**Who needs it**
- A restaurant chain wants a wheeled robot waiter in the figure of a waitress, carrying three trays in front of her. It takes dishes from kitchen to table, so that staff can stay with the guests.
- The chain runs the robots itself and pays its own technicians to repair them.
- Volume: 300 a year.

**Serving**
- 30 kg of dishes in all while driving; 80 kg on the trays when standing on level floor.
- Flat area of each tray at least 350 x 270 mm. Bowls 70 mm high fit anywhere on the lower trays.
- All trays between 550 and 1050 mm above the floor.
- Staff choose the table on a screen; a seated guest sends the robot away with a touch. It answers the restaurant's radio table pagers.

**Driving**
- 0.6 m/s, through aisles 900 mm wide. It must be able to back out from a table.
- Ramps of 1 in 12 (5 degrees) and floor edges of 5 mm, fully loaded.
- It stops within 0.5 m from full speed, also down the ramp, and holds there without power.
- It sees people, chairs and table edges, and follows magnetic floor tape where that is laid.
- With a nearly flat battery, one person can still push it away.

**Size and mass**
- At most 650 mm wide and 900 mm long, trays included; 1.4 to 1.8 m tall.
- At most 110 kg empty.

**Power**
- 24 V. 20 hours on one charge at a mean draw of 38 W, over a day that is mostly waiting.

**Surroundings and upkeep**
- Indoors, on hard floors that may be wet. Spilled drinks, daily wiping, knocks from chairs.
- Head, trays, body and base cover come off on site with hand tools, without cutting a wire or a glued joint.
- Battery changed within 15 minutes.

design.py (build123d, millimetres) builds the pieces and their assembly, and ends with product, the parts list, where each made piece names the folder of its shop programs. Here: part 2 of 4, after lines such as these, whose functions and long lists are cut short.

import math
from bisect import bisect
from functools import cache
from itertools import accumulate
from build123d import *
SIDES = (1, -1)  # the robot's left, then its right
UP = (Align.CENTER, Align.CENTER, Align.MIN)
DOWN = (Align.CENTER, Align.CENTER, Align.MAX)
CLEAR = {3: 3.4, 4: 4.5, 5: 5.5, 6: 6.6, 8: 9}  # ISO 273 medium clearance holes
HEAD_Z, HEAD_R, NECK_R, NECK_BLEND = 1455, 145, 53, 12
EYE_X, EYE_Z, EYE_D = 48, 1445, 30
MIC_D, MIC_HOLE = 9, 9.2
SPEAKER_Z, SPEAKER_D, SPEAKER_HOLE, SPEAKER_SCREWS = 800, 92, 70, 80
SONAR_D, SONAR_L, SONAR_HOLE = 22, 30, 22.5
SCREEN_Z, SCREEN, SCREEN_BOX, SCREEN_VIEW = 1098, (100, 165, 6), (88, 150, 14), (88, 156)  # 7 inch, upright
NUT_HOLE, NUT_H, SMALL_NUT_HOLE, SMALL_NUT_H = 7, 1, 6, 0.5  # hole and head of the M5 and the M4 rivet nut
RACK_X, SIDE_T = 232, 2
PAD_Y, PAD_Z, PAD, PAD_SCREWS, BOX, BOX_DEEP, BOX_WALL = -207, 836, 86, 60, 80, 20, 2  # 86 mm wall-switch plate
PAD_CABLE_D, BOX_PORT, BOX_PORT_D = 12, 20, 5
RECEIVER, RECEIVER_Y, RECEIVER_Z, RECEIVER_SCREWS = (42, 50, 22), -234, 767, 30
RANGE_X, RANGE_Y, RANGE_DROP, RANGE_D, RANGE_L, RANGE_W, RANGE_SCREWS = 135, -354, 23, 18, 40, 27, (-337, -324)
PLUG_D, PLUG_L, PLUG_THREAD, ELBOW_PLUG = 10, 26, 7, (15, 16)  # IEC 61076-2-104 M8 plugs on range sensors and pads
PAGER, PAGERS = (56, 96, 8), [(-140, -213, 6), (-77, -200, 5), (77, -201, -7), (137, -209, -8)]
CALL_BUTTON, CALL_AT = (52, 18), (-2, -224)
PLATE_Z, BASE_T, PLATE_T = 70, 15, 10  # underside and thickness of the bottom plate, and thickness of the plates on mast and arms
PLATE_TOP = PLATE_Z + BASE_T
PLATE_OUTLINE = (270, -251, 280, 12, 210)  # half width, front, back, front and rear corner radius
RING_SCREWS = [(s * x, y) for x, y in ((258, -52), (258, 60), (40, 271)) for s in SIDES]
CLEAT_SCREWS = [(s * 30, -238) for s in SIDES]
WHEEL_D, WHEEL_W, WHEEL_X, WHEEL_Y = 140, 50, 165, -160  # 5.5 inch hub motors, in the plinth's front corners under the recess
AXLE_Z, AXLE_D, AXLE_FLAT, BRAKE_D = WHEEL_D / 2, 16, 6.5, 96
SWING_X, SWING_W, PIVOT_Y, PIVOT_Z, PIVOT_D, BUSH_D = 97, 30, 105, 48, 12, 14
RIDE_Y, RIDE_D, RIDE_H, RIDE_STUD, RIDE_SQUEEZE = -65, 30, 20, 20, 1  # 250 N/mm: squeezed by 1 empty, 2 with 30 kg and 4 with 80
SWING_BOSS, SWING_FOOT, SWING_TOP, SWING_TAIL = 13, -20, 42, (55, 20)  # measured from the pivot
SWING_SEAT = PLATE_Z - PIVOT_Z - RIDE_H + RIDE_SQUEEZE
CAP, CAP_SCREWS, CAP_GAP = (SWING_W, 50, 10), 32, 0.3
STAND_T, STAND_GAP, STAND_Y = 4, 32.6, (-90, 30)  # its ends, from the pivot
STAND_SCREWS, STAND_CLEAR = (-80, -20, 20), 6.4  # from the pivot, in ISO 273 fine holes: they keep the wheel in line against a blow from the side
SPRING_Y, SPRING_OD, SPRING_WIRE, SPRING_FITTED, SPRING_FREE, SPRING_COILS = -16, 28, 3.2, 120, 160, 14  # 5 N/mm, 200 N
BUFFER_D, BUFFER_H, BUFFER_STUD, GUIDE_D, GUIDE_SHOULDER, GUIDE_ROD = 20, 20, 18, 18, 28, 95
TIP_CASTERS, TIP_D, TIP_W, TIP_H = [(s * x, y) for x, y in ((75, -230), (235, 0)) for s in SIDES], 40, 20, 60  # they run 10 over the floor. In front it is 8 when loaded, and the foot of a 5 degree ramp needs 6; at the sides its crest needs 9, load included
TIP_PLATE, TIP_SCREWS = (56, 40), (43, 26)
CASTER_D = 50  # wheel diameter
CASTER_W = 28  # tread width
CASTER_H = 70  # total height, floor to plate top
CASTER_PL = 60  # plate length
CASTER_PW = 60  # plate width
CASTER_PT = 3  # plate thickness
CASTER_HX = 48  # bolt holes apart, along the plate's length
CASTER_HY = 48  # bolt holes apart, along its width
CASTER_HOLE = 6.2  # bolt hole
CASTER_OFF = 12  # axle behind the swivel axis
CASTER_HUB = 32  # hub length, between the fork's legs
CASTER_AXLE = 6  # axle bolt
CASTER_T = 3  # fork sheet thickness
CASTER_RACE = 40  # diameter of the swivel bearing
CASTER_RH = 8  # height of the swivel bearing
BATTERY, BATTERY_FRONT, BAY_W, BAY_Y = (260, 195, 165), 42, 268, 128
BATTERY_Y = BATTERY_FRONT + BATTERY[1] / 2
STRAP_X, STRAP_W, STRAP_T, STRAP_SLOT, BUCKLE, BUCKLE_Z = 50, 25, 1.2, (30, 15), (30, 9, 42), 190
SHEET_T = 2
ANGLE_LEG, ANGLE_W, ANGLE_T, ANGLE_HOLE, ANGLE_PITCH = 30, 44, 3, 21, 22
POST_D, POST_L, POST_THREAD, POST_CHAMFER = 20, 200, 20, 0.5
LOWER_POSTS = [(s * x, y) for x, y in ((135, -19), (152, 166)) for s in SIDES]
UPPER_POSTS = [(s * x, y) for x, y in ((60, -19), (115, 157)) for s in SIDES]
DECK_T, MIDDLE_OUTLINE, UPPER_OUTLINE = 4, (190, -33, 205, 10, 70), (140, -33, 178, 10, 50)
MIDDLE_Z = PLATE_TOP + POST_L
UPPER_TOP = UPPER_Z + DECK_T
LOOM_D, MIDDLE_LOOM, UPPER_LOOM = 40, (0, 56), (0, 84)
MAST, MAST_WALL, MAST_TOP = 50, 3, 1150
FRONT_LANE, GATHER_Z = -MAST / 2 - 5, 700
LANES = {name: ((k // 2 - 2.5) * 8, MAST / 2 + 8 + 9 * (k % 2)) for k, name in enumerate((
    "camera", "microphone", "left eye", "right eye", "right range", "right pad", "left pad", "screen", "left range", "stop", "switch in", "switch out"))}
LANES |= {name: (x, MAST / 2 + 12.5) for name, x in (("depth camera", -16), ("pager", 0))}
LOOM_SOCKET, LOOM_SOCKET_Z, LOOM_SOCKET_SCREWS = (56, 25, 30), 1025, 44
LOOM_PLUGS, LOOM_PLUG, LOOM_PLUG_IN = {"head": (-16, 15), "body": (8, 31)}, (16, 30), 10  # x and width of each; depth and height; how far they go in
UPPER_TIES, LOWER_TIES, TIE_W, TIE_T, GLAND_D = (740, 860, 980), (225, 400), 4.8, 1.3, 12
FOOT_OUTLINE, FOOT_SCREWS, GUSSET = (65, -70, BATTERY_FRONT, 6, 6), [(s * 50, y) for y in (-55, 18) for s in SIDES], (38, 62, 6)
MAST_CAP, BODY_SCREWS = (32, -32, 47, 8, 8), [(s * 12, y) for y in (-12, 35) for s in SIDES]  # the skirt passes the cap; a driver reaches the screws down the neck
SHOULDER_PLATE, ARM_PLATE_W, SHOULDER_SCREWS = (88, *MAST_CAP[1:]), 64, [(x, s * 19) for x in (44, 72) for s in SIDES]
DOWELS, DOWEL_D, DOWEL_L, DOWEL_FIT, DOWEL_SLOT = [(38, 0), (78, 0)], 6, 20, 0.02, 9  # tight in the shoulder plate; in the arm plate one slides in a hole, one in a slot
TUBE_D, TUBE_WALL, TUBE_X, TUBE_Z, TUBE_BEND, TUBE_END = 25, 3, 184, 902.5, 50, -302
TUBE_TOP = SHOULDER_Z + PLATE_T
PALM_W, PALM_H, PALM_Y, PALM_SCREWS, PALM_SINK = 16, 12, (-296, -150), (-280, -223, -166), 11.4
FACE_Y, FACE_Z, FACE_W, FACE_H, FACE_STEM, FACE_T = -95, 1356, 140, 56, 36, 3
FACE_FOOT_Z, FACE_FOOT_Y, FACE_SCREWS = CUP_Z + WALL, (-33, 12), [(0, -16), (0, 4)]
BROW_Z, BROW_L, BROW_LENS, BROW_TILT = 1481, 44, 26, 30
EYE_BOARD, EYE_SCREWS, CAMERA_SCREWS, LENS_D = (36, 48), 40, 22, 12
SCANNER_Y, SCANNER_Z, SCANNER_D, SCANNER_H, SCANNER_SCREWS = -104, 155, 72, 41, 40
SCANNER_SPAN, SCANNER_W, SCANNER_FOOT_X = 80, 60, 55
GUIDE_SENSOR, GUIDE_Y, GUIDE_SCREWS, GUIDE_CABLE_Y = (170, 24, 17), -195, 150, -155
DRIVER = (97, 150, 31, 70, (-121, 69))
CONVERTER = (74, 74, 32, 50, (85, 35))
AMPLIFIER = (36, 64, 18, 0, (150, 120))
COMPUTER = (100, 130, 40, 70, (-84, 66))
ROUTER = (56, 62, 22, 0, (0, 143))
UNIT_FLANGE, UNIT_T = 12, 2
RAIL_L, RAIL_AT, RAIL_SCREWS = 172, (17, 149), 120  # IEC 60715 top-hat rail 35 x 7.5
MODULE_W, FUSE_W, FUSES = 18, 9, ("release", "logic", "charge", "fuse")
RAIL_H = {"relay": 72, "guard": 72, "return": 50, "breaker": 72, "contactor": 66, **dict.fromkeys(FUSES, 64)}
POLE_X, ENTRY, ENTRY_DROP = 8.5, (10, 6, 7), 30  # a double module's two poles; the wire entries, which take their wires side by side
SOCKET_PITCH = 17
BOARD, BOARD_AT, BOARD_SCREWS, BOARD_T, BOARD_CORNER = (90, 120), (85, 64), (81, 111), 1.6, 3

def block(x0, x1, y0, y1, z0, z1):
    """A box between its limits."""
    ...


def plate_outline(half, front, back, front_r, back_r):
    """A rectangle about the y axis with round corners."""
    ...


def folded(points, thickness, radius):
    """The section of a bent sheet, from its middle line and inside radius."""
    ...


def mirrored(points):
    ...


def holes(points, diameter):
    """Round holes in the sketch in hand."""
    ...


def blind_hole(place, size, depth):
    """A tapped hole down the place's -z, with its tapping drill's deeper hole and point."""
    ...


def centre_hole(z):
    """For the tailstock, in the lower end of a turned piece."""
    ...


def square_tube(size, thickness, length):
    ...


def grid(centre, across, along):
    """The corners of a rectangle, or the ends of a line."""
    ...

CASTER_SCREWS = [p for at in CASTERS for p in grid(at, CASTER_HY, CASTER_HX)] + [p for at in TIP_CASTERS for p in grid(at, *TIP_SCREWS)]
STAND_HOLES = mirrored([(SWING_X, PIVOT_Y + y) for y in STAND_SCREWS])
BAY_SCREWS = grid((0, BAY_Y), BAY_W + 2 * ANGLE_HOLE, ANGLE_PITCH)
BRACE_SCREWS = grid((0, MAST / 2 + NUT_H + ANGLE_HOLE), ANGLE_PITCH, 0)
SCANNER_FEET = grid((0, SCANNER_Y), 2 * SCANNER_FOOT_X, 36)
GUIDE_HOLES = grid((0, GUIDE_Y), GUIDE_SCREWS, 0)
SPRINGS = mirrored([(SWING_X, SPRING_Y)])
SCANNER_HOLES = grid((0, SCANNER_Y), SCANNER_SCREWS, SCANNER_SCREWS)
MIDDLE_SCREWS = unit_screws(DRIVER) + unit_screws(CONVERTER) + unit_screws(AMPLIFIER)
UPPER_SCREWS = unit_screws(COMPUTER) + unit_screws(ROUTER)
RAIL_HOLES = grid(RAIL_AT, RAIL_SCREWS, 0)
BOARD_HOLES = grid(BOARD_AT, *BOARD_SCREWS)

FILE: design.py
def make_bottom_plate():
    half, front = PLATE_OUTLINE[:2]
    tyre, swing = WHEEL_X - WHEEL_W / 2 - 5, SWING_X - SWING_W / 2 - 4
    nose, brake, knee, wing = WHEEL_Y - CAP[1] / 2 - 4, WHEEL_Y - BRAKE_D / 2 - 5, RIDE_Y - RIDE_D / 2 - 6, WHEEL_Y + WHEEL_D / 2 + 6
    outer = swing + SWING_W + 2
    notch = [(swing, WHEEL_Y - 13), (swing - 35, WHEEL_Y - 13), (swing - 35, WHEEL_Y + 13), (swing, WHEEL_Y + 13)]
    with BuildPart() as plate:
        with BuildSketch() as outline:
            add(plate_outline(*PLATE_OUTLINE))
            with BuildSketch(mode=Mode.SUBTRACT) as wells:  # wheel, brake, swing arm and motor cable
                Polygon((half + 20, front - 20), (half + 20, wing), (tyre, wing), (tyre - 15, knee), (swing, knee), *notch[::-1], (swing, nose), (outer, nose), (outer, brake),
                        (tyre, brake), (tyre, front - 20), align=None)
                fillet(wells.vertices(), 6)
                mirror(about=Plane.YZ)
            fillet([v for v in outline.vertices() if (round(abs(v.X)), round(v.Y)) in ((tyre, front), (half, wing))], 25)
            with Locations(*grid((0, BATTERY_Y), 2 * STRAP_X, BATTERY[1] + STRAP_SLOT[1])):
                RectangleRounded(*STRAP_SLOT, 2, mode=Mode.SUBTRACT)
            holes(CASTER_SCREWS + STAND_HOLES + BAY_SCREWS + SCANNER_FEET, 6)
            holes(FOOT_SCREWS, 8)
            holes(GUIDE_HOLES, 4)
            holes(LOWER_POSTS, CLEAR[8])
            holes(RING_SCREWS + CLEAT_SCREWS, 5)
            holes(SPRINGS, SPRING_OD + 8)
            holes([(0, GUIDE_CABLE_Y)], GLAND_D)  # M12 x 1.5, for the guide sensor's cable gland
            holes(SCANNER_HOLES, 16)  # a driver reaches the scanner's screws from below
        extrude(amount=BASE_T)
    return plate.part


def deck_outline(outline, loom):
    """A deck with its notch for the mast and its hole for the loom."""
    with BuildSketch(mode=Mode.PRIVATE) as deck:
        add(plate_outline(*outline))
        with Locations((0, -MAST / 2)):
            RectangleRounded(MAST + 2, 2 * MAST + 2, 5, mode=Mode.SUBTRACT)
        holes([loom], LOOM_D)
    return deck.sketch


def make_middle_deck():
    with BuildPart() as deck:
        with BuildSketch():
            add(deck_outline(MIDDLE_OUTLINE, MIDDLE_LOOM))
            holes(LOWER_POSTS + UPPER_POSTS + SPRINGS, CLEAR[8])
            holes(MIDDLE_SCREWS + RAIL_HOLES, 4)
        extrude(amount=DECK_T)
    return deck.part


def make_upper_deck():
    with BuildPart() as deck:
        with BuildSketch():
            add(deck_outline(UPPER_OUTLINE, UPPER_LOOM))
            holes(UPPER_POSTS, CLEAR[8])
            holes(BRACE_SCREWS, NUT_HOLE)
            holes(UPPER_SCREWS, 4)
            holes(BOARD_HOLES, 3)
        extrude(amount=DECK_T)
    return deck.part


def make_post():
    with BuildPart() as post:
        Cylinder(POST_D / 2, POST_L, align=UP)
        chamfer(post.edges().filter_by(GeomType.CIRCLE), POST_CHAMFER)
        blind_hole(Pos(0, 0, POST_L), 8, POST_THREAD)
        blind_hole(Rot(180, 0, 0), 8, POST_THREAD)
    return post.part


AXLE_AT = (WHEEL_Y - PIVOT_Y, AXLE_Z - PIVOT_Z)  # from the pivot
CLAMP_Z = AXLE_AT[1] - AXLE_FLAT + CAP_GAP
CAP_THREAD, BUSH_CHAMFER = 16, 0.4
STUD_THREADS = {8: RIDE_Y - PIVOT_Y, 6: SPRING_Y - PIVOT_Y}  # for the ride buffer and the bump buffer


def swing_arm_outline():
    """In y and z from the pivot: the nose with the seat in which the cap clamps the axle by its flat, the beam under buffer and spring, the boss and the tail."""
    y, half, knee, (tail, stop) = AXLE_AT[0], CAP[1] / 2, RIDE_Y - PIVOT_Y - RIDE_D / 2 - 6, SWING_TAIL
    under = [(y + half + 8, CLAMP_Z), (knee - 16, SWING_FOOT), (20, SWING_FOOT)]
    over = [(tail - 21, SWING_BOSS), (-15, SWING_BOSS), (-40, SWING_SEAT), (knee, SWING_SEAT), (knee - 22, SWING_TOP)]
    with BuildSketch(mode=Mode.PRIVATE) as outline:
        Polygon((y - half, CLAMP_Z), *under, (tail, stop - 12), (tail, stop), (tail - 11, stop), *over, (y - half, SWING_TOP), align=None)
        fillet([v for v in outline.vertices() if any(math.dist((v.X, v.Y), bend) < 0.1 for bend in under + over)], 10)
        with Locations((y, AXLE_AT[1] - 10)):
            SlotCenterToCenter(20, AXLE_D + 0.05, rotation=90, mode=Mode.SUBTRACT)
    return outline.sketch


def make_swing_arm():
    with BuildPart() as arm:
        with BuildSketch(Plane.YZ):
            add(swing_arm_outline())
            Circle(BUSH_D / 2, mode=Mode.SUBTRACT)  # H7, for two flanged bushes
        extrude(amount=SWING_W / 2, both=True)
        chamfer([e for e in arm.edges().filter_by(GeomType.CIRCLE) if abs(e.radius - BUSH_D / 2) < 0.01], BUSH_CHAMFER)
        for s in SIDES:
            blind_hole(Location((0, AXLE_AT[0] + s * CAP_SCREWS / 2, CLAMP_Z), (180, 0, 0)), 6, CAP_THREAD)
        for size, y in STUD_THREADS.items():
            with Locations((0, y, SWING_SEAT)):
                Hole(size / 2)
    return arm.part


def make_axle_cap():
    with BuildPart() as cap:
        with BuildSketch():
            RectangleRounded(*CAP[:2], 4)
            holes(grid((0, 0), 0, CAP_SCREWS), CLEAR[6])
        extrude(amount=CAP[2])
    return cap.part


STAND_LEG, STAND_PIN = (STAND_GAP + STAND_T) / 2, PLATE_Z - PIVOT_Z
STAND_H = STAND_PIN + 13
STAND_LINE = [(-STAND_LEG, STAND_H), (-STAND_LEG, STAND_T / 2), (STAND_LEG, STAND_T / 2), (STAND_LEG, STAND_H)]


def make_pivot_stand():
    """It hangs under the bottom plate, on which its origin lies, over the pin; its +y points to the front."""
    with BuildPart() as stand:
        with BuildSketch(Plane.XZ):
            add(folded(STAND_LINE, STAND_T, STAND_T))
        extrude(amount=STAND_Y[1] - STAND_Y[0], both=True)
        with BuildSketch(Plane.YZ) as outline:
            with Locations((-STAND_Y[1], 0)):
                Rectangle(STAND_Y[1] - STAND_Y[0], STAND_H, align=Align.MIN)
            fillet(outline.vertices().group_by(Axis.Y)[-1], 8)
            holes([(0, STAND_PIN)], PIVOT_D)  # reamed in line after bending
        extrude(amount=30, both=True, mode=Mode.INTERSECT)
        with Locations(*[(0, -y, STAND_T) for y in STAND_SCREWS]):
            Hole(STAND_CLEAR / 2)
    return stand.part


PIN_D, PIN_HEAD, PIN_GRIP, PIN_END, PIN_CHAMFER = PIVOT_D - 0.05, (16, 3), STAND_GAP + 2 * STAND_T + 0.5, 4, 0.6
CLIP_D, CLIP_T, CLIP_OD, GROOVE_W = 9, 1.1, 18.5, 1.15  # DIN 6799


def make_pivot_pin():
    """The head bears on z = 0."""
    with BuildPart() as pin:
        Cylinder(PIN_HEAD[0] / 2, PIN_HEAD[1], align=UP)
        Cylinder(PIN_D / 2, PIN_GRIP + PIN_END, align=DOWN)
        chamfer(pin.edges().group_by(Axis.Z)[0] + pin.edges().group_by(Axis.Z)[-1], PIN_CHAMFER)
        with BuildSketch(Plane.XY.offset(-PIN_GRIP)):
            Circle(PIVOT_D)
            Circle(CLIP_D / 2, mode=Mode.SUBTRACT)
        extrude(amount=-GROOVE_W, mode=Mode.SUBTRACT)
        centre_hole(-PIN_GRIP - PIN_END)
    return pin.part


SPRING_Z = PIVOT_Z + SWING_SEAT
GUIDE_L, GUIDE_CHAMFER = MIDDLE_Z - SPRING_Z - SPRING_FITTED, 1


def make_spring_guide():
    """Hangs under the middle deck: the spring bears on its shoulder, and the buffer meets its tip."""
    with BuildPart() as guide:
        Cylinder(GUIDE_SHOULDER / 2, GUIDE_L, align=DOWN)
        Cylinder(GUIDE_D / 2, GUIDE_L + GUIDE_ROD, align=DOWN)
        chamfer(guide.edges().group_by(Axis.Z)[0] + guide.edges().group_by(Axis.Z)[-1], GUIDE_CHAMFER)
        blind_hole(Location(), 8, POST_THREAD)
        centre_hole(-GUIDE_L - GUIDE_ROD)
    return guide.part


def make_spring():
    with BuildPart() as spring:
        Cylinder(SPRING_OD / 2, SPRING_FITTED, align=UP)
        Hole(SPRING_OD / 2 - SPRING_WIRE)
    return spring.part


def hat_line(span, height, foot):
    """span and height are its inside."""
    leg, top = (span + SHEET_T) / 2, height + SHEET_T / 2
    return [(-leg - foot, SHEET_T / 2), (-leg, SHEET_T / 2), (-leg, top), (leg, top), (leg, SHEET_T / 2), (leg + foot, SHEET_T / 2)]


SCANNER_LINE = hat_line(SCANNER_SPAN, SCANNER_Z - PLATE_TOP - SHEET_T, 24)
ANGLE_LINE = [(ANGLE_T / 2, ANGLE_LEG), (ANGLE_T / 2, ANGLE_T / 2), (ANGLE_LEG, ANGLE_T / 2)]
BROW = Pos(0, FACE_Y + FACE_T / 2, BROW_Z) * Rot(90 + BROW_TILT, 0, 0)
DEPTH_SEAT = BROW * Pos(0, BROW_LENS, FACE_T / 2) * Rot(0, 0, 90)
FACE_LINE = [(FACE_FOOT_Y[1], FACE_FOOT_Z + FACE_T / 2), (FACE_FOOT_Y[0], FACE_FOOT_Z + FACE_T / 2), (FACE_FOOT_Y[0], FACE_Z + FACE_T / 2),
             (FACE_Y + FACE_T / 2, FACE_Z + FACE_T / 2), (FACE_Y + FACE_T / 2, BROW_Z), tuple((BROW * Pos(0, BROW_L)).position)[1:]]


def make_scanner_bracket():
    height = SCANNER_Z - PLATE_TOP
    with BuildPart() as bracket:
        with BuildSketch(Plane.XZ):
            add(folded(SCANNER_LINE, SHEET_T, SHEET_T))
        extrude(amount=SCANNER_W / 2, both=True)
        with Locations(*[(x, y - SCANNER_Y, SHEET_T) for x, y in SCANNER_FEET]):
            Hole(CLEAR[6] / 2, SHEET_T)
        with Locations((0, 0, height)):
            Hole(8, SHEET_T)  # cable
            with GridLocations(SCANNER_SCREWS, SCANNER_SCREWS, 2, 2):
                Hole(CLEAR[3] / 2, SHEET_T)
    return bracket.part


def make_angle_bracket():
    """One braces the mast on the upper deck, two guide the battery."""
    with BuildPart() as angle:
        with BuildSketch(Plane.YZ):
            add(folded(ANGLE_LINE, ANGLE_T, ANGLE_T))
        extrude(amount=ANGLE_W / 2, both=True)
        with Locations(Location((0, ANGLE_HOLE, ANGLE_T)), Location((0, ANGLE_T, ANGLE_HOLE), (-90, 0, 0))):
            with GridLocations(ANGLE_PITCH, 0, 2, 1):
                Hole(7 / 2, ANGLE_T)
    return angle.part


MAST_Z = PLATE_TOP + PLATE_T
MAST_L = MAST_TOP - MAST_Z
BRACE_Z = UPPER_TOP + NUT_H + ANGLE_HOLE
SOCKET_SCREW_Z = [LOOM_SOCKET_Z + (LOOM_SOCKET[2] + s * LOOM_SOCKET_SCREWS) / 2 for s in SIDES]


def make_mast():
    with BuildPart() as mast:
        add(square_tube(MAST, MAST_WALL, MAST_L))
        with Locations(*[Location((x, MAST / 2, BRACE_Z - MAST_Z), (-90, 0, 0)) for x, y in BRACE_SCREWS]):
            Hole(NUT_HOLE / 2, MAST_WALL)
        with Locations(*[Location((0, MAST / 2, z - MAST_Z), (-90, 0, 0)) for z in SOCKET_SCREW_Z]):
            Hole(4 / 2, MAST_WALL)
    return mast.part


def make_mast_foot():
    with BuildPart() as foot:
        with BuildSketch():
            add(plate_outline(*FOOT_OUTLINE))
            with Locations(*mirrored([(FOOT_OUTLINE[0], BATTERY_FRONT)])):  # the battery straps pass here
                RectangleRounded(2 * (FOOT_OUTLINE[0] - STRAP_X) + STRAP_SLOT[0], 20, 5, mode=Mode.SUBTRACT)
            holes(FOOT_SCREWS, CLEAR[8])
            holes([(0, 0)], 20)  # vent
        extrude(amount=PLATE_T)
    return foot.part


def make_gusset():
    run, height, thickness = GUSSET
    with BuildPart() as gusset:
        with BuildSketch():
            Polygon((8, 0), (run, 0), (run, 8), (8, height), (0, height), (0, 8), align=None)
        extrude(amount=thickness)
    return gusset.part


def make_mast_cap():
    with BuildPart() as cap:
        with BuildSketch():
            add(plate_outline(*MAST_CAP))
            holes(BODY_SCREWS, 8)
        extrude(amount=PLATE_T)
    return cap.part


def make_shoulder_plate():
    """Joins both arms inside the torso; the whole upper body is screwed to the mast by it."""
    with BuildPart() as plate:
        with BuildSketch():
            add(plate_outline(*SHOULDER_PLATE))
            holes(BODY_SCREWS, CLEAR[8])
            holes(mirrored(SHOULDER_SCREWS), 8)
            holes(mirrored(DOWELS), DOWEL_D - DOWEL_FIT)
        extrude(amount=PLATE_T)
    return plate.part


def make_arm_plate():
    """Reaches from the shoulder plate out to the arm tube."""
    with BuildPart() as plate:
        with BuildSketch():
            with Locations((SHOULDER_SCREWS[0][0] - 14, 0)):
                RectangleRounded(TUBE_X + 22 - SHOULDER_SCREWS[0][0] + 14, ARM_PLATE_W, 6, align=(Align.MIN, Align.CENTER))
            with BuildSketch(mode=Mode.INTERSECT) as nose:
                Polygon((0, -40), (100, -40), (TUBE_X + 22, -18), (TUBE_X + 22, 18), (100, 40), (0, 40), align=None)
                fillet(nose.vertices().group_by(Axis.X)[-1], 18)
            holes(SHOULDER_SCREWS, CLEAR[8])
            holes(DOWELS[:1], DOWEL_D + DOWEL_FIT)
            with Locations(DOWELS[1]):
                SlotOverall(DOWEL_SLOT, DOWEL_D + DOWEL_FIT, mode=Mode.SUBTRACT)
            holes([(TUBE_X, 0)], TUBE_D + 0.3)
        extrude(amount=PLATE_T)
    return plate.part


def make_arm_tube():
    """From the shoulder at its origin, down and forward to the hand."""
    with BuildPart() as tube:
        with BuildLine():
            FilletPolyline((0, 0, 0), (0, 0, TUBE_Z - TUBE_TOP), (0, TUBE_END, TUBE_Z - TUBE_TOP), radius=TUBE_BEND)
        with BuildSketch():
            Circle(TUBE_D / 2)
            Circle(TUBE_D / 2 - TUBE_WALL, mode=Mode.SUBTRACT)
        sweep()
        with Locations(*[(0, y, TUBE_Z + TUBE_D / 2 - TUBE_TOP) for y in PALM_SCREWS]):
            Hole(5 / 2, 2 * TUBE_WALL)  # the palm block's threads run out here
    return tube.part


def make_palm_block():
    """Its threads are cut after welding, in a jig that takes the arm by its dowel hole and slot: errors of bend and weld don't reach the rack."""
    with BuildPart() as palm:
        Box(PALM_W, PALM_Y[1] - PALM_Y[0], PALM_H, align=UP)
        with Locations(*[(0, y - sum(PALM_Y) / 2, PALM_H) for y in PALM_SCREWS]):
            Hole(5 / 2)
    return palm.part


EYES = grid((0, EYE_Z), 2 * EYE_X, 0)
EYE_HOLES = grid((0, EYE_Z), 2 * EYE_X, EYE_SCREWS)
CAMERA_HOLES = grid((0, EYE_Z), 0, CAMERA_SCREWS)

def make_face_bracket():
    """Stands in the neck spigot and holds eyes and cameras behind the visor. Built in place."""
    with BuildPart() as bracket:
        with BuildSketch(Plane.YZ):
            add(folded(FACE_LINE, FACE_T, FACE_T))
        extrude(amount=FACE_W / 2, both=True)
        with BuildSketch(Plane.XZ) as outline:
            with Locations((0, EYE_Z)):
                RectangleRounded(FACE_W, FACE_H, 12)
                Rectangle(FACE_STEM, 2 * (EYE_Z - FACE_FOOT_Z))
            holes(EYES, EYE_D)
            holes([(0, EYE_Z)], LENS_D + 1)
            holes(EYE_HOLES, 3)
            holes(CAMERA_HOLES, CLEAR[3])
        extrude(amount=HEAD_R, both=True, mode=Mode.INTERSECT)
        with Locations(*[(x, y, FACE_FOOT_Z + FACE_T) for x, y in FACE_SCREWS]):
            Hole(4 / 2, FACE_T)
        with Locations(DEPTH_SEAT):
            Hole((LENS_D + 1) / 2, FACE_T)
            with GridLocations(0, CAMERA_SCREWS, 1, 2):
                Hole(CLEAR[3] / 2, FACE_T)
    return bracket.part


def make_eye_diffuser():
    with BuildPart() as disc:
        Cylinder(EYE_D / 2 + 3, SHEET_T, align=UP)
    return disc.part


def bare_board(size, screws):
    with BuildPart() as board:
        with BuildSketch():
            RectangleRounded(*size, BOARD_CORNER)
            holes(screws, 3.2)
        extrude(amount=BOARD_T)
    return board.part


def make_eye_board():
    return bare_board(EYE_BOARD, grid((0, 0), 0, EYE_SCREWS))


def make_control_board():
    return bare_board(BOARD, grid((0, 0), *BOARD_SCREWS))


# ================================================================ Bought: hub motor
# Along its own z, from the swing arm's outer face outward; the flat of the axle faces -y.
HUB_Z = WHEEL_X - SWING_X - SWING_W / 2  # middle of the tyre
HUB_BEARING, HUB_BEARING_Z = (17, 35, 10), (HUB_Z - 25, HUB_Z + 13)  # 6003-2RS
STATOR_D, STATOR_L, DRUM_D, DRUM_ROOM, DRUM_W = 100, 29, 118, 38, 46
BRAKE_DISC_Z = (17, 21)


def sleeve(outer, inner, z0, z1):
    with BuildPart() as part:
        with BuildSketch(Plane.XY.offset(z0)):
            Circle(outer / 2)
            if inner:
                Circle(inner / 2, mode=Mode.SUBTRACT)
        extrude(amount=z1 - z0)
    return part.part


def make_hub_axle():
    with BuildPart() as axle:
        add(sleeve(AXLE_D, 0, -SWING_W - 3, 0))
        add(block(-10, 10, -10, -AXLE_FLAT, -SWING_W - 3, 0), mode=Mode.SUBTRACT)
        add(sleeve(20, 0, 0, HUB_BEARING_Z[0]))
        add(sleeve(HUB_BEARING[0], 0, HUB_BEARING_Z[0], HUB_BEARING_Z[1] + HUB_BEARING[2]))
        add(sleeve(22, 0, HUB_BEARING_Z[0] + HUB_BEARING[2], HUB_BEARING_Z[1]))
        add(sleeve(8, 0, -SWING_W - 3, HUB_Z - 8), mode=Mode.SUBTRACT)  # the cable leaves through the axle
    return axle.part


def make_hub_stator():
    with BuildPart() as stator:
        with BuildSketch(Plane.XY.offset(HUB_Z - STATOR_L / 2)):
            Circle(STATOR_D / 2)
            with PolarLocations(STATOR_D / 2 - 5, 27):
                Rectangle(24, 3, mode=Mode.SUBTRACT)
            Circle(28, mode=Mode.SUBTRACT)
        extrude(amount=STATOR_L)
        add(sleeve(56, 22, HUB_Z - 3, HUB_Z + 3))
    return stator.part


def make_hub_encoder():
    return sleeve(50, 22, HUB_Z - 9, HUB_Z - 3)


def make_hub_magnets():
    return sleeve(STATOR_D + 8, STATOR_D + 1.4, HUB_Z - STATOR_L / 2, HUB_Z + STATOR_L / 2)


def make_hub_drum():
    """Rim and both end shields, with the bearing seats."""
    (near, far), seat_r, width = HUB_BEARING_Z, HUB_BEARING[1] / 2, HUB_BEARING[2]
    room_r, rim_r, room, rim = STATOR_D / 2 + 4, DRUM_D / 2, DRUM_ROOM / 2, DRUM_W / 2
    with BuildPart() as drum:
        with BuildSketch(Plane.XZ):
            Polygon((10.3, near - 3), (22, near - 3), (26, HUB_Z - rim), (rim_r, HUB_Z - rim), (rim_r, HUB_Z + rim), (26, HUB_Z + rim), (22, far + width + 3), (0, far + width + 3),
                    (0, far + width + 1), (seat_r - 3, far + width + 1), (seat_r - 3, far + width), (seat_r, far + width), (seat_r, far), (22, far), (26, HUB_Z + room), (room_r, HUB_Z + room),
                    (room_r, HUB_Z - room), (26, HUB_Z - room), (22, near + width), (seat_r, near + width), (seat_r, near), (seat_r - 3, near), (seat_r - 3, near - 1), (10.3, near - 1), align=None)
        revolve(axis=Axis.Z)
    return drum.part


def make_hub_brake():
    """Fast on the axle: magnet, springs and both friction plates. Without current it grips the disc."""
    with BuildPart() as brake:
        add(sleeve(BRAKE_D, 20, 2, BRAKE_DISC_Z[0] - 0.2))
        add(sleeve(BRAKE_D, BRAKE_D - 10, BRAKE_DISC_Z[0] - 0.2, BRAKE_DISC_Z[1] + 0.2))
        add(sleeve(BRAKE_D, 48, BRAKE_DISC_Z[1] + 0.2, BRAKE_DISC_Z[1] + 3))
    return brake.part


def make_hub_brake_disc():
    with BuildPart() as disc:
        add(sleeve(BRAKE_D - 12, 24, *BRAKE_DISC_Z))
        add(sleeve(42, 24, BRAKE_DISC_Z[1], HUB_BEARING_Z[0] - 3))
    return disc.part


def make_hub_tyre():
    with BuildPart() as tyre:
        add(sleeve(WHEEL_D, DRUM_D, HUB_Z - WHEEL_W / 2, HUB_Z + WHEEL_W / 2))
        fillet([e for e in tyre.edges().filter_by(GeomType.CIRCLE) if e.radius > DRUM_D / 2 + 1], 9)
    return tyre.part


def make_hub_inner_ring():
    return sleeve(23, HUB_BEARING[0], 0, HUB_BEARING[2])


def make_hub_outer_ring():
    return sleeve(HUB_BEARING[1], 23.1, 0, HUB_BEARING[2])


# ================================================================ Bought: casters and suspension parts
def make_caster_plate():
    with BuildPart() as plate:
        with Locations((0, 0, -CASTER_PT / 2)):
            Box(CASTER_PL, CASTER_PW, CASTER_PT)
        fillet(plate.edges().filter_by(Axis.Z), 2.5 * CASTER_PT)
        with GridLocations(CASTER_HX, CASTER_HY, 2, 2):
            Hole(CASTER_HOLE / 2)
        with Locations((0, 0, -CASTER_PT)):  # upper ball race
            Cone(0.36 * CASTER_RACE, 0.46 * CASTER_RACE, 0.45 * CASTER_RH, rotation=(180, 0, 0), align=UP)
        floor = CASTER_PT + CASTER_RH + CASTER_T
        with Locations((0, 0, -CASTER_PT)):  # king pin, riveted under the fork
            Cylinder(CASTER_AXLE / 2 + 1, floor + 0.2 - CASTER_PT, align=DOWN)
        with Locations((0, 0, -floor - 0.2)):
            Cone(0.8 * CASTER_AXLE + 1, 0.6 * CASTER_AXLE, 0.3 * CASTER_AXLE, rotation=(180, 0, 0), align=UP)
        Cylinder(0.8 * CASTER_AXLE, CASTER_PT, mode=Mode.SUBTRACT)  # the pin's head lies sunk in the plate
    return plate.part


def make_caster_fork():
    top, axle = -CASTER_PT - CASTER_RH, CASTER_D / 2 - CASTER_H
    with BuildPart() as fork:
        with BuildSketch(Plane.YZ):  # bent sheet: a crown and two legs
            with Locations((0, top - CASTER_H)):
                RectangleRounded(CASTER_HUB + 2 * CASTER_T, 2 * CASTER_H, 2.5 * CASTER_T)
                RectangleRounded(CASTER_HUB, 2 * CASTER_H - 2 * CASTER_T, 1.5 * CASTER_T, mode=Mode.SUBTRACT)
        extrude(amount=2 * CASTER_D, both=True)
        with BuildSketch(Plane.XZ):  # outline from the side
            with Locations((-CASTER_OFF, axle)):
                Circle(1.3 * CASTER_AXLE)
            with Locations((0, top - CASTER_RH / 2)):
                Rectangle(CASTER_RACE, CASTER_RH)
            make_hull()
        extrude(amount=CASTER_D, both=True, mode=Mode.INTERSECT)
        with Locations((0, 0, top)):  # lower ball race
            Cone(CASTER_RACE / 2, 0.46 * CASTER_RACE, 0.5 * CASTER_RH, align=UP)
        with Locations((0, 0, top)):
            Cylinder(CASTER_AXLE / 2 + 1.1, 3 * CASTER_RH, mode=Mode.SUBTRACT)
        with Locations(Location((-CASTER_OFF, 0, axle), (90, 0, 0))):
            Cylinder(CASTER_AXLE / 2, CASTER_HUB + 2 * CASTER_T + 1.6 * CASTER_AXLE)
        for side in (-1, 1):  # bolt head and nut
            with BuildSketch(Plane((-CASTER_OFF, side * (CASTER_HUB / 2 + CASTER_T), axle), (1, 0, 0), (0, side, 0))):
                RegularPolygon(0.8 * CASTER_AXLE, 6, major_radius=False)
            extrude(amount=0.65 * CASTER_AXLE)
    return fork.part


def make_caster_wheel():
    with BuildPart() as wheel:
        with Locations(Location((-CASTER_OFF, 0, CASTER_D / 2 - CASTER_H), (90, 0, 0))):
            Cylinder(CASTER_D / 2, CASTER_W)
        fillet(wheel.edges().filter_by(GeomType.CIRCLE), 0.16 * CASTER_W)
        for side in (-1, 1):
            with Locations(Location((-CASTER_OFF, side * CASTER_W / 2, CASTER_D / 2 - CASTER_H), (90, 0, 0))):
                Cylinder(0.38 * CASTER_D, 0.06 * CASTER_W, mode=Mode.SUBTRACT)  # the rim lies in from the tread
                Cylinder(0.33 * CASTER_D, 0.6 * CASTER_W, mode=Mode.SUBTRACT)
        with Locations(Location((-CASTER_OFF, 0, CASTER_D / 2 - CASTER_H), (90, 0, 0))):
            Cylinder(0.9 * CASTER_AXLE + 2, CASTER_HUB - 0.4)
            Cylinder(CASTER_AXLE / 2 + 0.1, 2 * CASTER_HUB, mode=Mode.SUBTRACT)
    return wheel.part


TIP_AXLE = Location((0, 0, TIP_D / 2 - TIP_H), (0, 90, 0))


def make_tip_fork():
    with BuildPart() as fork:
        with BuildSketch(Plane.YZ):
            with Locations((0, TIP_D / 2 - TIP_H)):
                Circle(1.5 * CASTER_AXLE)
            Rectangle(TIP_PLATE[1] - 4, CASTER_PT, align=(Align.CENTER, Align.MAX))
            make_hull()
        extrude(amount=TIP_W / 2 + 1 + CASTER_T, both=True)
        Box(TIP_W + 2, TIP_PLATE[1], TIP_H, align=DOWN, mode=Mode.SUBTRACT)
        with BuildSketch():
            RectangleRounded(*TIP_PLATE, 6)
            holes(grid((0, 0), *TIP_SCREWS), CLEAR[6])
        extrude(amount=-CASTER_PT)
        with Locations(TIP_AXLE):
            Cylinder(CASTER_AXLE / 2, TIP_W + 4 * CASTER_T)
    return fork.part


def make_tip_wheel():
    with BuildPart() as wheel:
        with Locations(TIP_AXLE):
            Cylinder(TIP_D / 2, TIP_W)
        fillet(wheel.edges().filter_by(GeomType.CIRCLE), 3)
        with Locations(TIP_AXLE):
            Cylinder(CASTER_AXLE, TIP_W + 1.6)
            Hole(CASTER_AXLE / 2 + 0.1)
    return wheel.part


def make_bush():
    with BuildPart() as bush:
        add(sleeve(20, PIVOT_D, 0, 1))
        add(sleeve(BUSH_D, PIVOT_D, -11, 0))
    return bush.part


def make_buffer():
    with BuildPart() as buffer:
        Cylinder(BUFFER_D / 2, BUFFER_H, align=UP)
        Cylinder(3, BUFFER_STUD, align=DOWN)
    return buffer.part


def make_ride_buffer():
    with BuildPart() as buffer:
        Cylinder(RIDE_D / 2, RIDE_H, align=UP)
        Cylinder(4, RIDE_STUD, align=DOWN)
    return buffer.part


def make_e_clip():
    with BuildPart() as clip:
        add(sleeve(CLIP_OD, CLIP_D, 0, CLIP_T))
        with BuildSketch():
            Polygon((0, 0), (-12, 9), (-12, -9), align=None)
            with Locations((-6, 0)):
                Rectangle(12, 7.6)
        extrude(amount=CLIP_T, mode=Mode.SUBTRACT)
    return clip.part


def grommet(hole, bore, flange, panel):
    with BuildPart() as ring_:
        add(sleeve(flange, bore, -2, panel + 2))
        add(sleeve(flange + 1, hole, 0, panel), mode=Mode.SUBTRACT)
    return ring_.part


def make_grommet():
    return grommet(LOOM_D, LOOM_D - 6, LOOM_D + 7, DECK_T)


def make_pad_grommet():
    return grommet(PAD_CABLE_D, PAD_CABLE_D - 4, PAD_CABLE_D + 4, SIDE_T)


# ================================================================ Bought: electrics, their insides
TERMINAL_X, TERMINAL_Y, TERMINAL_H = 107, 72, 8  # toward the hatch
HANDLE, HANDLE_BAR, HANDLE_Z = (140, 25), 8, 60  # span and finger room of the battery's handle; the straps pass behind it


def make_battery():
    """Eight prismatic LiFePO4 cells and their BMS in a steel case, with a handle toward the hatch."""
    with BuildPart() as battery:
        Box(*BATTERY, align=UP)
        fillet(battery.edges().filter_by(Axis.Z), 5)
        fillet(battery.edges().group_by(Axis.Z)[-1], 3)
        with Locations(*[(s * TERMINAL_X, TERMINAL_Y, BATTERY[2]) for s in SIDES]):
            Cylinder(7, TERMINAL_H, align=UP)
        with BuildSketch(Plane((0, BATTERY[1] / 2, HANDLE_Z))):
            RectangleRounded(HANDLE[0] + 2 * HANDLE_BAR, 2 * (HANDLE[1] + HANDLE_BAR), 2 * HANDLE_BAR)
            RectangleRounded(HANDLE[0], 2 * HANDLE[1], HANDLE_BAR, mode=Mode.SUBTRACT)
        extrude(amount=HANDLE_BAR / 2, both=True)
    return battery.part


def make_battery_strap():
    """Round the battery and through the bottom plate, with its buckle toward the hatch. Its origin lies under the battery's middle."""
    with BuildPart() as strap:
        with BuildSketch(Plane.YZ):
            with Locations((0, (BATTERY[2] - BASE_T) / 2)):
                RectangleRounded(BATTERY[1] + 2 * STRAP_T, BATTERY[2] + BASE_T + 2 * STRAP_T, STRAP_T)
                Rectangle(BATTERY[1], BATTERY[2] + BASE_T, mode=Mode.SUBTRACT)
        extrude(amount=STRAP_W / 2, both=True)
        with Locations((0, (BATTERY[1] + BUCKLE[1]) / 2, BUCKLE_Z - PLATE_TOP)):
            Box(*BUCKLE)
    return strap.part


def cased_unit(unit, fins=0):
    """A box on a flanged base, with a row of sockets along each side."""
    width, length, height, across, at = unit
    case = length - 2 * UNIT_FLANGE
    with BuildPart() as part:
        with BuildSketch():
            RectangleRounded(width, length, 3)
            holes(grid((0, 0), across, length - UNIT_FLANGE), CLEAR[4])
        extrude(amount=UNIT_T)
        Box(width, case, height, align=UP)
        if fins:
            with Locations((0, 0, height)):
                with GridLocations(8, 0, fins, 1):
                    Box(5, case, 5, align=DOWN, mode=Mode.SUBTRACT)
        with Locations((0, 0, height / 2)):
            with GridLocations(width, SOCKET_PITCH, 2, int(case // 19)):
                Box(2, 13, 8, mode=Mode.SUBTRACT)
    return part.part


def make_driver():
    return cased_unit(DRIVER, 11)


def make_converter():
    return cased_unit(CONVERTER, 8)


def make_amplifier():
    return cased_unit(AMPLIFIER)


def make_computer():
    return cased_unit(COMPUTER, 11)


def make_router():
    return cased_unit(ROUTER)


def make_rail():
    with BuildPart() as rail:
        with BuildSketch(Plane.YZ):
            Polygon((-17.5, 7.5), (-17.5, 6.5), (-13.5, 6.5), (-13.5, 0), (13.5, 0), (13.5, 6.5), (17.5, 6.5), (17.5, 7.5), (12.5, 7.5), (12.5, 1), (-12.5, 1), (-12.5, 7.5), align=None)
        extrude(amount=RAIL_L / 2, both=True)
        with GridLocations(RAIL_SCREWS, 0, 2, 1):
            Hole(CLEAR[4] / 2)
    return rail.part


def rail_unit(width, height, toggle=False):
    """A DIN 43880 module, hooked under the lips of the rail."""
    poles, entry = math.ceil(width / MODULE_W), min(ENTRY[0], width - 2)
    with BuildPart() as part:
        with BuildSketch(Plane.YZ):
            Polygon((-40, 3), (-16, 3), (-16, 6.5), (-17.5, 6.5), (-17.5, 7.5), (17.5, 7.5), (17.5, 6.5), (16, 6.5), (16, 3), (40, 3),
                    (40, height - 20), (22.5, height - 20), (22.5, height), (-22.5, height), (-22.5, height - 20), (-40, height - 20), align=None)
        extrude(amount=width / 2 - 0.1, both=True)
        with Locations((0, 0, height - 20)):
            with GridLocations(2 * POLE_X, 62, poles, 2):
                Hole(0.35 * entry, 4)  # terminal screws
        with Locations((0, 0, height - ENTRY_DROP)):
            with GridLocations(2 * POLE_X, 80 - ENTRY[1], poles, 2):
                Box(entry, *ENTRY[1:], mode=Mode.SUBTRACT)
        if toggle:
            with Locations((0, 6, height)):
                Box(width - 6, 8, 9, align=UP)
    return part.part


def make_fuse_holder():
    return rail_unit(FUSE_W, RAIL_H["fuse"])


def make_brake_relay():
    """At rest it passes the driver's outputs on to the brakes; pulled in, it feeds them from its own coil's supply."""
    return rail_unit(MODULE_W, RAIL_H["relay"])


def make_battery_guard():
    return rail_unit(MODULE_W, RAIL_H["guard"])


def make_breaker():
    return rail_unit(MODULE_W, RAIL_H["breaker"], toggle=True)


def make_contactor():
    """The main contact lies between its two +x terminals, the coil between the other two."""
    return rail_unit(2 * MODULE_W, RAIL_H["contactor"])


def make_terminal_block():
    return rail_unit(2 * MODULE_W, RAIL_H["return"])


def make_loom_socket():
    """Its origin lies on the mast's back, at its foot; the cables enter from below."""
    width, depth, height = LOOM_SOCKET
    with BuildPart() as socket_:
        with BuildSketch(Plane.XZ):
            with Locations((0, height / 2)):
                RectangleRounded(20, LOOM_SOCKET_SCREWS + 12, 3)
            holes(grid((0, height / 2), 0, LOOM_SOCKET_SCREWS), CLEAR[4])
        extrude(amount=-UNIT_T)
        Box(*LOOM_SOCKET, align=(Align.CENTER, Align.MIN, Align.MIN))
        for x, plug_w in LOOM_PLUGS.values():
            with Locations((x, depth / 2, height)):
                Box(plug_w + 0.1, LOOM_PLUG[0] + 0.1, LOOM_PLUG_IN, align=DOWN, mode=Mode.SUBTRACT)
    return socket_.part


def loom_plug(name):
    with BuildPart() as plug_:
        Box(LOOM_PLUGS[name][1], *LOOM_PLUG, align=UP)
        chamfer(plug_.edges().group_by(Axis.Z)[0], 0.8)
    return plug_.part


def make_head_plug():
    return loom_plug("head")


def make_body_plug():
    return loom_plug("body")


def make_sensor_plug():
    """Its mouth is z = 0."""
    with BuildPart() as plug_:
        Cylinder(PLUG_D / 2, PLUG_L, align=DOWN)
        chamfer(plug_.edges().sort_by(Axis.Z)[0], 2)
        Hole(8 / 2, PLUG_THREAD)
    return plug_.part


def make_pad_plug():
    """Angled; its lead leaves toward +y."""
    with BuildPart() as plug_:
        Cylinder(PLUG_D / 2, ELBOW_PLUG[0] + PLUG_D / 2, align=DOWN)
        with Locations(Location((0, 0, -ELBOW_PLUG[0]), (-90, 0, 0))):
            Cylinder(PLUG_D / 2 - 1, ELBOW_PLUG[1], align=UP)
        Hole(8 / 2, PLUG_THREAD)
    return plug_.part


def make_scanner():
    with BuildPart() as scanner:
        Cylinder(SCANNER_D / 2, 20, align=UP)
        Cylinder(SCANNER_D / 2 - 3, SCANNER_H, align=UP)
        fillet(scanner.edges().group_by(Axis.Z)[-1], 4)
        with GridLocations(SCANNER_SCREWS, SCANNER_SCREWS, 2, 2):
            Cylinder(3 / 2, 6, align=UP, mode=Mode.SUBTRACT)
    return scanner.part


def make_guide_sensor():
    with BuildPart() as sensor:
        Box(*GUIDE_SENSOR, align=DOWN)
        fillet(sensor.edges().filter_by(Axis.X), 2)
        with Locations(*[Location((s * GUIDE_SCREWS / 2, 0, -GUIDE_SENSOR[2]), (180, 0, 0)) for s in SIDES]):
            CounterBoreHole(CLEAR[4] / 2, 4.5, GUIDE_SENSOR[2] - 4)
    return sensor.part


def make_speaker():
    with BuildPart() as speaker:
        Cylinder(SPEAKER_D / 2, 3, align=UP)
        Cone(SPEAKER_HOLE / 2, SPEAKER_HOLE / 2 - 6, 6, align=UP)  # grille
        for r in (8, 14, 20, 26):
            add(sleeve(2 * r + 2, 2 * r - 2, 4.5, 6), mode=Mode.SUBTRACT)
        Cone(20, SPEAKER_HOLE / 2 - 4, 16, align=DOWN)
        Cylinder(20, 28, align=DOWN)  # magnet
        with GridLocations(0, SPEAKER_SCREWS, 1, 2):
            Hole(CLEAR[3] / 2)
    return speaker.part


def panel_unit(flange, flange_h, barrel, depth):
    """A barrel through a panel whose face is z = 0, with a flange in front."""
    with BuildPart() as part:
        Cylinder(flange / 2, flange_h, align=UP)
        fillet(part.edges().group_by(Axis.Z)[-1], min(flange_h / 2, 1.2))
        Cylinder(barrel / 2, depth, align=DOWN)
    return part.part


def panel_nut(thread, flats, height):
    with BuildPart() as nut:
        with BuildSketch():
            RegularPolygon(flats / 2, 6, major_radius=False)
            Circle(0.56 * flats, mode=Mode.INTERSECT)
            Circle(thread / 2, mode=Mode.SUBTRACT)
        extrude(amount=-height)
    return nut.part


def make_sonar():
    return panel_unit(SONAR_D + 6, 2.5, SONAR_D, SONAR_L)


def make_sonar_nut():
    return panel_nut(SONAR_D, 27, 4)


def make_microphone():
    return panel_unit(MIC_D + 5, 2.5, MIC_D, 12)


def make_charge_socket():
    with BuildPart() as socket_:
        add(panel_unit(19, 2.5, 16, 18))
        add(sleeve(16, 13.2, 2.5, 10))  # the plug's ring screws on here
    return socket_.part


def make_charge_nut():
    return panel_nut(16, 19, 3)


def make_screen():
    with BuildPart() as screen:
        Box(*SCREEN, align=UP)
        Box(*SCREEN_BOX, align=DOWN)
    return screen.part


def make_camera():
    with BuildPart() as camera:
        Box(32, 32, 18, align=DOWN)
        Cylinder(LENS_D / 2, 14, align=UP)
        with GridLocations(0, CAMERA_SCREWS, 1, 2):
            Hole(3 / 2, 6)
    return camera.part


def make_range_sensor():
    """An M18 barrel with its lens at the front and its connector behind."""
    with BuildPart() as sensor:
        add(sleeve(RANGE_D, 0, -RANGE_L, 7))
        add(sleeve(8, 0, -RANGE_L - PLUG_THREAD, -RANGE_L))
        add(sleeve(12, 0, 6, 7), mode=Mode.SUBTRACT)
    return sensor.part


def make_range_nut():
    return panel_nut(RANGE_D, 24, 4)


PAD_T, PAD_BACK, RECEIVER_NECK = 7, 15, SIDE_T + 2.5
PAD_NECK = BOX_DEEP + RECEIVER_NECK


def make_pad():
    """Its origin lies on the rim of the box."""
    with BuildPart() as pad:
        with BuildSketch():
            RectangleRounded(PAD, PAD, 5)
        extrude(amount=PAD_T)
        with BuildSketch(Plane.XY.offset(PAD_T)):
            RectangleRounded(PAD - 5, PAD - 5, 3)
        extrude(amount=-2, mode=Mode.SUBTRACT)
        with BuildSketch():
            RectangleRounded(BOX - 2 * BOX_WALL - 0.6, BOX - 2 * BOX_WALL - 0.6, 4)
        extrude(amount=-PAD_BACK)
        Cylinder(8 / 2, PAD_NECK + PLUG_THREAD, align=DOWN)  # connector, through the grommet
        with GridLocations(PAD_SCREWS, 0, 2, 1):  # threaded posts, which bear on the side plate
            Cylinder(5, BOX_DEEP, align=DOWN)
            Cylinder(4 / 2, BOX_DEEP, align=DOWN, mode=Mode.SUBTRACT)
    return pad.part


def make_pad_glass():
    with BuildPart() as glass:
        with BuildSketch(Plane.XY.offset(PAD_T)):
            RectangleRounded(PAD - 5, PAD - 5, 3)
        extrude(amount=-2)
    return glass.part


def make_receiver():
    """Hears the table pagers."""
    with BuildPart() as receiver:
        Box(RECEIVER[1], RECEIVER[0], RECEIVER[2], align=UP)
        fillet(receiver.edges().filter_by(Axis.Z), 2)
        with GridLocations(RECEIVER_SCREWS, 0, 2, 1):
            Cylinder(4 / 2, 9, align=UP, mode=Mode.SUBTRACT)
        Cylinder(8 / 2, RECEIVER_NECK + PLUG_THREAD, align=DOWN)  # connector, through the side plate
    return receiver.part


def make_pager():
    with BuildPart() as pager:
        with BuildSketch():
            RectangleRounded(*PAGER[:2], 4)
        extrude(amount=PAGER[2])
        fillet(pager.edges().group_by(Axis.Z)[-1], 1.5)
    return pager.part


def make_call_button():
    with BuildPart() as button:
        Cylinder(CALL_BUTTON[0] / 2, CALL_BUTTON[1], align=UP)
        fillet(button.edges().group_by(Axis.Z)[-1], 1.5)
        add(sleeve(CALL_BUTTON[0] - 8, 0, CALL_BUTTON[1] - 2, CALL_BUTTON[1]), mode=Mode.SUBTRACT)
    return button.part


# ================================================================ Bought: fasteners and cable fittings
def make_cap_screw(d, length):
    """ISO 4762"""
    head, key = {4: (7, 3), 6: (10, 5), 8: (13, 6)}[d]
    with BuildPart() as screw:
        Cylinder(head / 2, d, align=UP)
        Cylinder(d / 2, length, align=DOWN)
        with BuildSketch(Plane.XY.offset(d)):
            RegularPolygon(key / 2, 6, major_radius=False)
        extrude(amount=-0.55 * d, mode=Mode.SUBTRACT)
    return screw.part


def make_button_screw(d, length):
    """ISO 7380"""
    head, key = {3: (5.7, 2), 4: (7.6, 2.5), 5: (9.5, 3), 6: (10.5, 4)}[d]
    with BuildPart() as screw:
        with BuildSketch(Plane.XZ):
            with BuildLine():
                Polyline((0.42 * d, 0.55 * d), (0, 0.55 * d), (0, -length), (d / 2, -length), (d / 2, 0), (head / 2, 0), (head / 2, 0.08 * d))
                RadiusArc((head / 2, 0.08 * d), (0.42 * d, 0.55 * d), -d)
            make_face()
        revolve(axis=Axis.Z)
        with BuildSketch(Plane.XY.offset(0.55 * d)):
            RegularPolygon(key / 2, 6, major_radius=False)
        extrude(amount=-0.35 * d, mode=Mode.SUBTRACT)
    return screw.part


def make_countersunk_screw(length):
    """ISO 10642, M5"""
    with BuildPart() as screw:
        Cone(2.5, 5.6, 3.1, align=DOWN)
        Cylinder(2.5, length, align=DOWN)
        with BuildSketch():
            RegularPolygon(1.5, 6, major_radius=False)
        extrude(amount=-2.2, mode=Mode.SUBTRACT)
    return screw.part


def make_tapping_screw(d, length):
    with BuildPart() as screw:
        Cylinder(0.95 * d, 0.8 * d, align=UP)
        fillet(screw.edges().group_by(Axis.Z)[-1], 0.4 * d)
        Cylinder(d / 2, length - 0.8 * d, align=DOWN)
        with Locations((0, 0, -length)):
            Cone(0.1 * d, d / 2, 0.8 * d, align=UP)
        with Locations((0, 0, 0.8 * d)):
            for angle in (0, 90):
                Box(d, 0.2 * d, 0.4 * d, rotation=(0, 0, angle), align=DOWN, mode=Mode.SUBTRACT)
    return screw.part


def make_lock_nut(d):
    """ISO 10511"""
    across, hexagon, height = {3: (5.5, 2.4, 4), 4: (7, 3.2, 5)}[d]
    with BuildPart() as nut:
        with BuildSketch():
            RegularPolygon(across / 2, 6, major_radius=False)
        extrude(amount=hexagon)
        Cylinder(across / 2 - 0.2, height, align=UP)
        Hole(d / 2)
    return nut.part


WASHER_T = 0.5


def make_washer():
    """ISO 7089, M3"""
    return sleeve(7, 3.2, 0, WASHER_T)


def make_dowel():
    """ISO 2338"""
    with BuildPart() as dowel:
        Cylinder(DOWEL_D / 2, DOWEL_L, align=UP)
        chamfer(dowel.edges().filter_by(GeomType.CIRCLE), 0.6)
    return dowel.part


def make_rivet_nut(d, hole, head, head_h, length, thread):
    """Set, it fills its hole."""
    with BuildPart() as nut:
        Cylinder(head / 2, head_h, align=UP)
        Cylinder(hole / 2, length, align=DOWN)
        chamfer(nut.edges().sort_by(Axis.Z)[0], 0.4)
        Hole(d / 2)
        with Locations((0, 0, thread - length)):
            Cylinder(d / 2 + 0.3, length, align=UP, mode=Mode.SUBTRACT)
    return nut.part


def make_gland():
    """M12 x 1.5; its thread points down."""
    with BuildPart() as gland:
        with BuildSketch():
            RegularPolygon(7.5, 6, major_radius=False)
        extrude(amount=3.5)
        with Locations((0, 0, 5.5)):
            Cylinder(8.4, 16.5, align=UP)
        fillet(gland.edges().sort_by(Axis.Z)[-1], 2.4)
        Cylinder(GLAND_D / 2, 5.5, align=UP)
        Cylinder(GLAND_D / 2, 8, align=DOWN)
        Hole(2.1)
    return gland.part


def cable_tie(lanes):
    """A strap round the mast and the cables that run along it, with its head on the robot's right."""
    with BuildPart() as tie:
        with BuildSketch(mode=Mode.PRIVATE) as bundle:
            RectangleRounded(MAST, MAST, 2 * MAST_WALL)
            with Locations(*lanes):
                Rectangle(5, 5)
            corners = Wire.make_convex_hull(bundle.edges(), tolerance=0.05)
        with BuildSketch():
            add(Face(corners.offset_2d(TIE_T)))
            with Locations((-MAST / 2 - TIE_T, -MAST / 4)):
                Rectangle(8, 8)
            add(Face(corners), mode=Mode.SUBTRACT)
        extrude(amount=TIE_W)
    return tie.part


def make_upper_tie():
    return cable_tie([LANES["microphone"], LANES["switch out"]])


def make_lower_tie():
    return cable_tie([(s * 12, FRONT_LANE) for s in SIDES])


# ================================================================ Bought: standoffs
STANDOFF_L, STANDOFF_STUD = 10, 6  # M3, under the boards
HANGER_L, HANGER_STUD = 35, 8  # M4, over the guide sensor


def hexagon_standoff(d, pitch, across, length, stud):
    """The female thread is as deep as the stud is long."""
    with BuildPart() as standoff:
        Cylinder(0.59 * across, length, align=UP)
        chamfer(standoff.edges().filter_by(GeomType.CIRCLE), 0.08 * across)  # turned ends, which cut the hexagon's corners
        with BuildSketch():
            RegularPolygon(across / 2, 6, major_radius=False, rotation=30)
        extrude(amount=length, mode=Mode.INTERSECT)
        with Locations((0, 0, length)):
            Cylinder(d / 2, stud, align=DOWN, mode=Mode.SUBTRACT)
        Cylinder(d / 2 - 0.65 * pitch, 1.5 * pitch, align=DOWN)  # undercut
        with Locations((0, 0, -1.5 * pitch)):
            Cylinder(d / 2, stud - 1.5 * pitch, align=DOWN)
        chamfer(standoff.edges().group_by(Axis.Z)[0], 0.6 * pitch)
    return standoff.part


def make_board_standoff():
    return hexagon_standoff(3, 0.5, 5.5, STANDOFF_L, STANDOFF_STUD)


def make_sensor_standoff():
    return hexagon_standoff(4, 0.7, 7, HANGER_L, HANGER_STUD)


# ================================================================ Bought: emergency stop
ESTOP_D = 22  # threaded body in the hole
ESTOP_COLLAR = 29.5  # collar diameter
ESTOP_COLLAR_H = 11  # collar height
ESTOP_HEAD = 30  # mushroom head diameter
ESTOP_HEAD_H = 19  # head height
ESTOP_RISE = 39  # head's top above the panel
ESTOP_TRAVEL = 5  # travel to the latch
ESTOP_PANEL = 2  # panel thickness that it is drawn for
ESTOP_MAX_PANEL = 5  # thickest panel
ESTOP_NUT = 29  # fixing ring diameter
ESTOP_NUT_H = 6  # fixing ring height
ESTOP_DEEP = 47  # depth behind the panel's front
ESTOP_BLOCK_W = 10  # width of one contact block
ESTOP_BLOCK_L = 38  # length of the contact blocks
ESTOP_BLOCKS = 2  # contact blocks side by side
ESTOP_SCREW = 5.5  # head of a terminal screw, turned from behind


def make_estop_body():
    with BuildPart() as body:
        Cylinder(ESTOP_COLLAR / 2, ESTOP_COLLAR_H, align=UP)
        fillet(body.edges().group_by(Axis.Z)[-1], 1.2)
        Cylinder(ESTOP_D / 2, ESTOP_MAX_PANEL + ESTOP_NUT_H + 2, rotation=(180, 0, 0), align=UP)
        with Locations((0, 0, ESTOP_COLLAR_H)):
            Cylinder(0.41 * ESTOP_D + 0.15, 2 * ESTOP_TRAVEL + 2, mode=Mode.SUBTRACT)  # the head's stem slides here
    return body.part


def make_estop_head():
    with BuildPart() as head:
        with Locations((0, 0, ESTOP_RISE - ESTOP_HEAD_H / 2)):
            Cylinder(ESTOP_HEAD / 2, ESTOP_HEAD_H)
        fillet(head.edges().group_by(Axis.Z)[-1], 0.5 * ESTOP_HEAD_H)
        fillet(head.edges().group_by(Axis.Z)[0], 1.5)
        with Locations((0, 0, ESTOP_COLLAR_H - 0.8)):
            Cylinder(0.41 * ESTOP_D, ESTOP_RISE - ESTOP_COLLAR_H - 2, align=UP)
        with BuildSketch(Plane.XY.offset(ESTOP_RISE)):  # arrows that show the way to turn
            for angle in (0, 120, 240):
                SlotArc(CenterArc((0, 0), 0.19 * ESTOP_HEAD, angle, 60), 0.035 * ESTOP_HEAD)
            with PolarLocations(0.19 * ESTOP_HEAD, 3):
                RegularPolygon(0.07 * ESTOP_HEAD, 3, rotation=30)
        extrude(amount=-0.7, mode=Mode.SUBTRACT)
    return head.part


def make_estop_nut():
    with BuildPart() as nut:
        with Locations((0, 0, -ESTOP_PANEL - ESTOP_NUT_H / 2)):
            Cylinder(ESTOP_NUT / 2, ESTOP_NUT_H)
            with PolarLocations(ESTOP_NUT / 2, 12):
                Cylinder(0.05 * ESTOP_NUT, ESTOP_NUT_H, mode=Mode.SUBTRACT)
            Cylinder(ESTOP_D / 2, ESTOP_NUT_H, mode=Mode.SUBTRACT)
    return nut.part

def make_estop_contacts():
    top = -ESTOP_MAX_PANEL - ESTOP_NUT_H - 2
    with BuildPart() as contacts:
        with Locations((0, 0, top - 3)):
            Box(ESTOP_COLLAR, ESTOP_COLLAR, 6)  # coupling on the body's end
        fillet(contacts.edges().filter_by(Axis.Z), 2)
        with Locations((0, 0, (top - 6 - ESTOP_DEEP) / 2)):
            with GridLocations(ESTOP_BLOCK_W, 0, ESTOP_BLOCKS, 1):
                Box(ESTOP_BLOCK_W - 0.3, ESTOP_BLOCK_L, ESTOP_DEEP + top - 6)
        with GridLocations(ESTOP_BLOCK_W, ESTOP_BLOCK_L, ESTOP_BLOCKS, 2):
            with Locations((0, 0, 8 - ESTOP_DEEP)):
                Box(4.5, 12, 4.5, mode=Mode.SUBTRACT)  # the wire goes in at the block's end
        with GridLocations(ESTOP_BLOCK_W, ESTOP_BLOCK_L - 10, ESTOP_BLOCKS, 2):
            with Locations((0, 0, -ESTOP_DEEP)):
                Cylinder(ESTOP_SCREW / 2 + 0.5, 6, mode=Mode.SUBTRACT)
            with Locations((0, 0, 2.2 - ESTOP_DEEP)):
                Cylinder(ESTOP_SCREW / 2, 2.4)  # terminal screw, sunk
            with Locations((0, 0, 1 - ESTOP_DEEP)):
                Box(ESTOP_SCREW, 1, 1.6, mode=Mode.SUBTRACT)
    return contacts.part


# ================================================================ Bought: power and brake release buttons
PUSH_BARREL = 19  # barrel thread, major diameter
PUSH_HEAD = 22  # head diameter
PUSH_HEAD_H = 2  # head height
PUSH_BUTTON = 14.5  # button diameter
PUSH_RAISE = 0.3  # how far the button stands above the head
PUSH_TRAVEL = 2.5  # button travel
PUSH_THREAD_L = 16  # threaded length behind the panel's front
PUSH_DEPTH = 30  # depth behind the panel's front, without the tabs
PUSH_TABS = [[-4.75, 0], [0, 0], [4.75, 0]]  # tabs' places, x and y
PUSH_TAB_L = 7  # tab length
PUSH_NUT = 22  # nut across flats
PUSH_PANEL = 2  # panel thickness for which the nut is drawn


def make_push_body():
    with BuildPart() as body:
        with Locations((0, 0, PUSH_HEAD_H / 2)):
            Cylinder(PUSH_HEAD / 2, PUSH_HEAD_H)
        chamfer(body.edges().sort_by(Axis.Z)[-1], 0.8)
        with Locations((0, 0, -PUSH_THREAD_L / 2)):
            Cylinder(PUSH_BARREL / 2, PUSH_THREAD_L)
        with Locations((0, 0, -PUSH_DEPTH / 2)):
            Cylinder(PUSH_BARREL / 2 - 1, PUSH_DEPTH)  # plastic switch block
        with Locations(*[(x, y, -PUSH_DEPTH - PUSH_TAB_L / 2) for x, y in PUSH_TABS]):
            Box(0.5, 2.8, PUSH_TAB_L)
        with Locations(*[Location((x, y, -PUSH_DEPTH - PUSH_TAB_L + 2), (0, 90, 0)) for x, y in PUSH_TABS]):
            Cylinder(0.6, 1, mode=Mode.SUBTRACT)
        with Locations((0, 0, PUSH_HEAD_H - 2.6 - PUSH_TRAVEL)):
            Cylinder(PUSH_BUTTON / 2 + 0.1, 9, align=UP, mode=Mode.SUBTRACT)
    return body.part


def make_push_button():
    with BuildPart() as button:
        with Locations((0, 0, PUSH_HEAD_H - 2.5)):
            Cylinder(PUSH_BUTTON / 2, 2.5 + PUSH_RAISE, align=UP)
        fillet(button.edges().sort_by(Axis.Z)[-1], 0.25)
    return button.part


def make_push_nut():
    with BuildPart() as nut:
        with BuildSketch(Plane.XY.offset(-PUSH_PANEL)):
            RegularPolygon(PUSH_NUT / 2, 6, major_radius=False)
            Circle(PUSH_BARREL / 2 + 0.04, mode=Mode.SUBTRACT)
        extrude(amount=-3)
    return nut.part
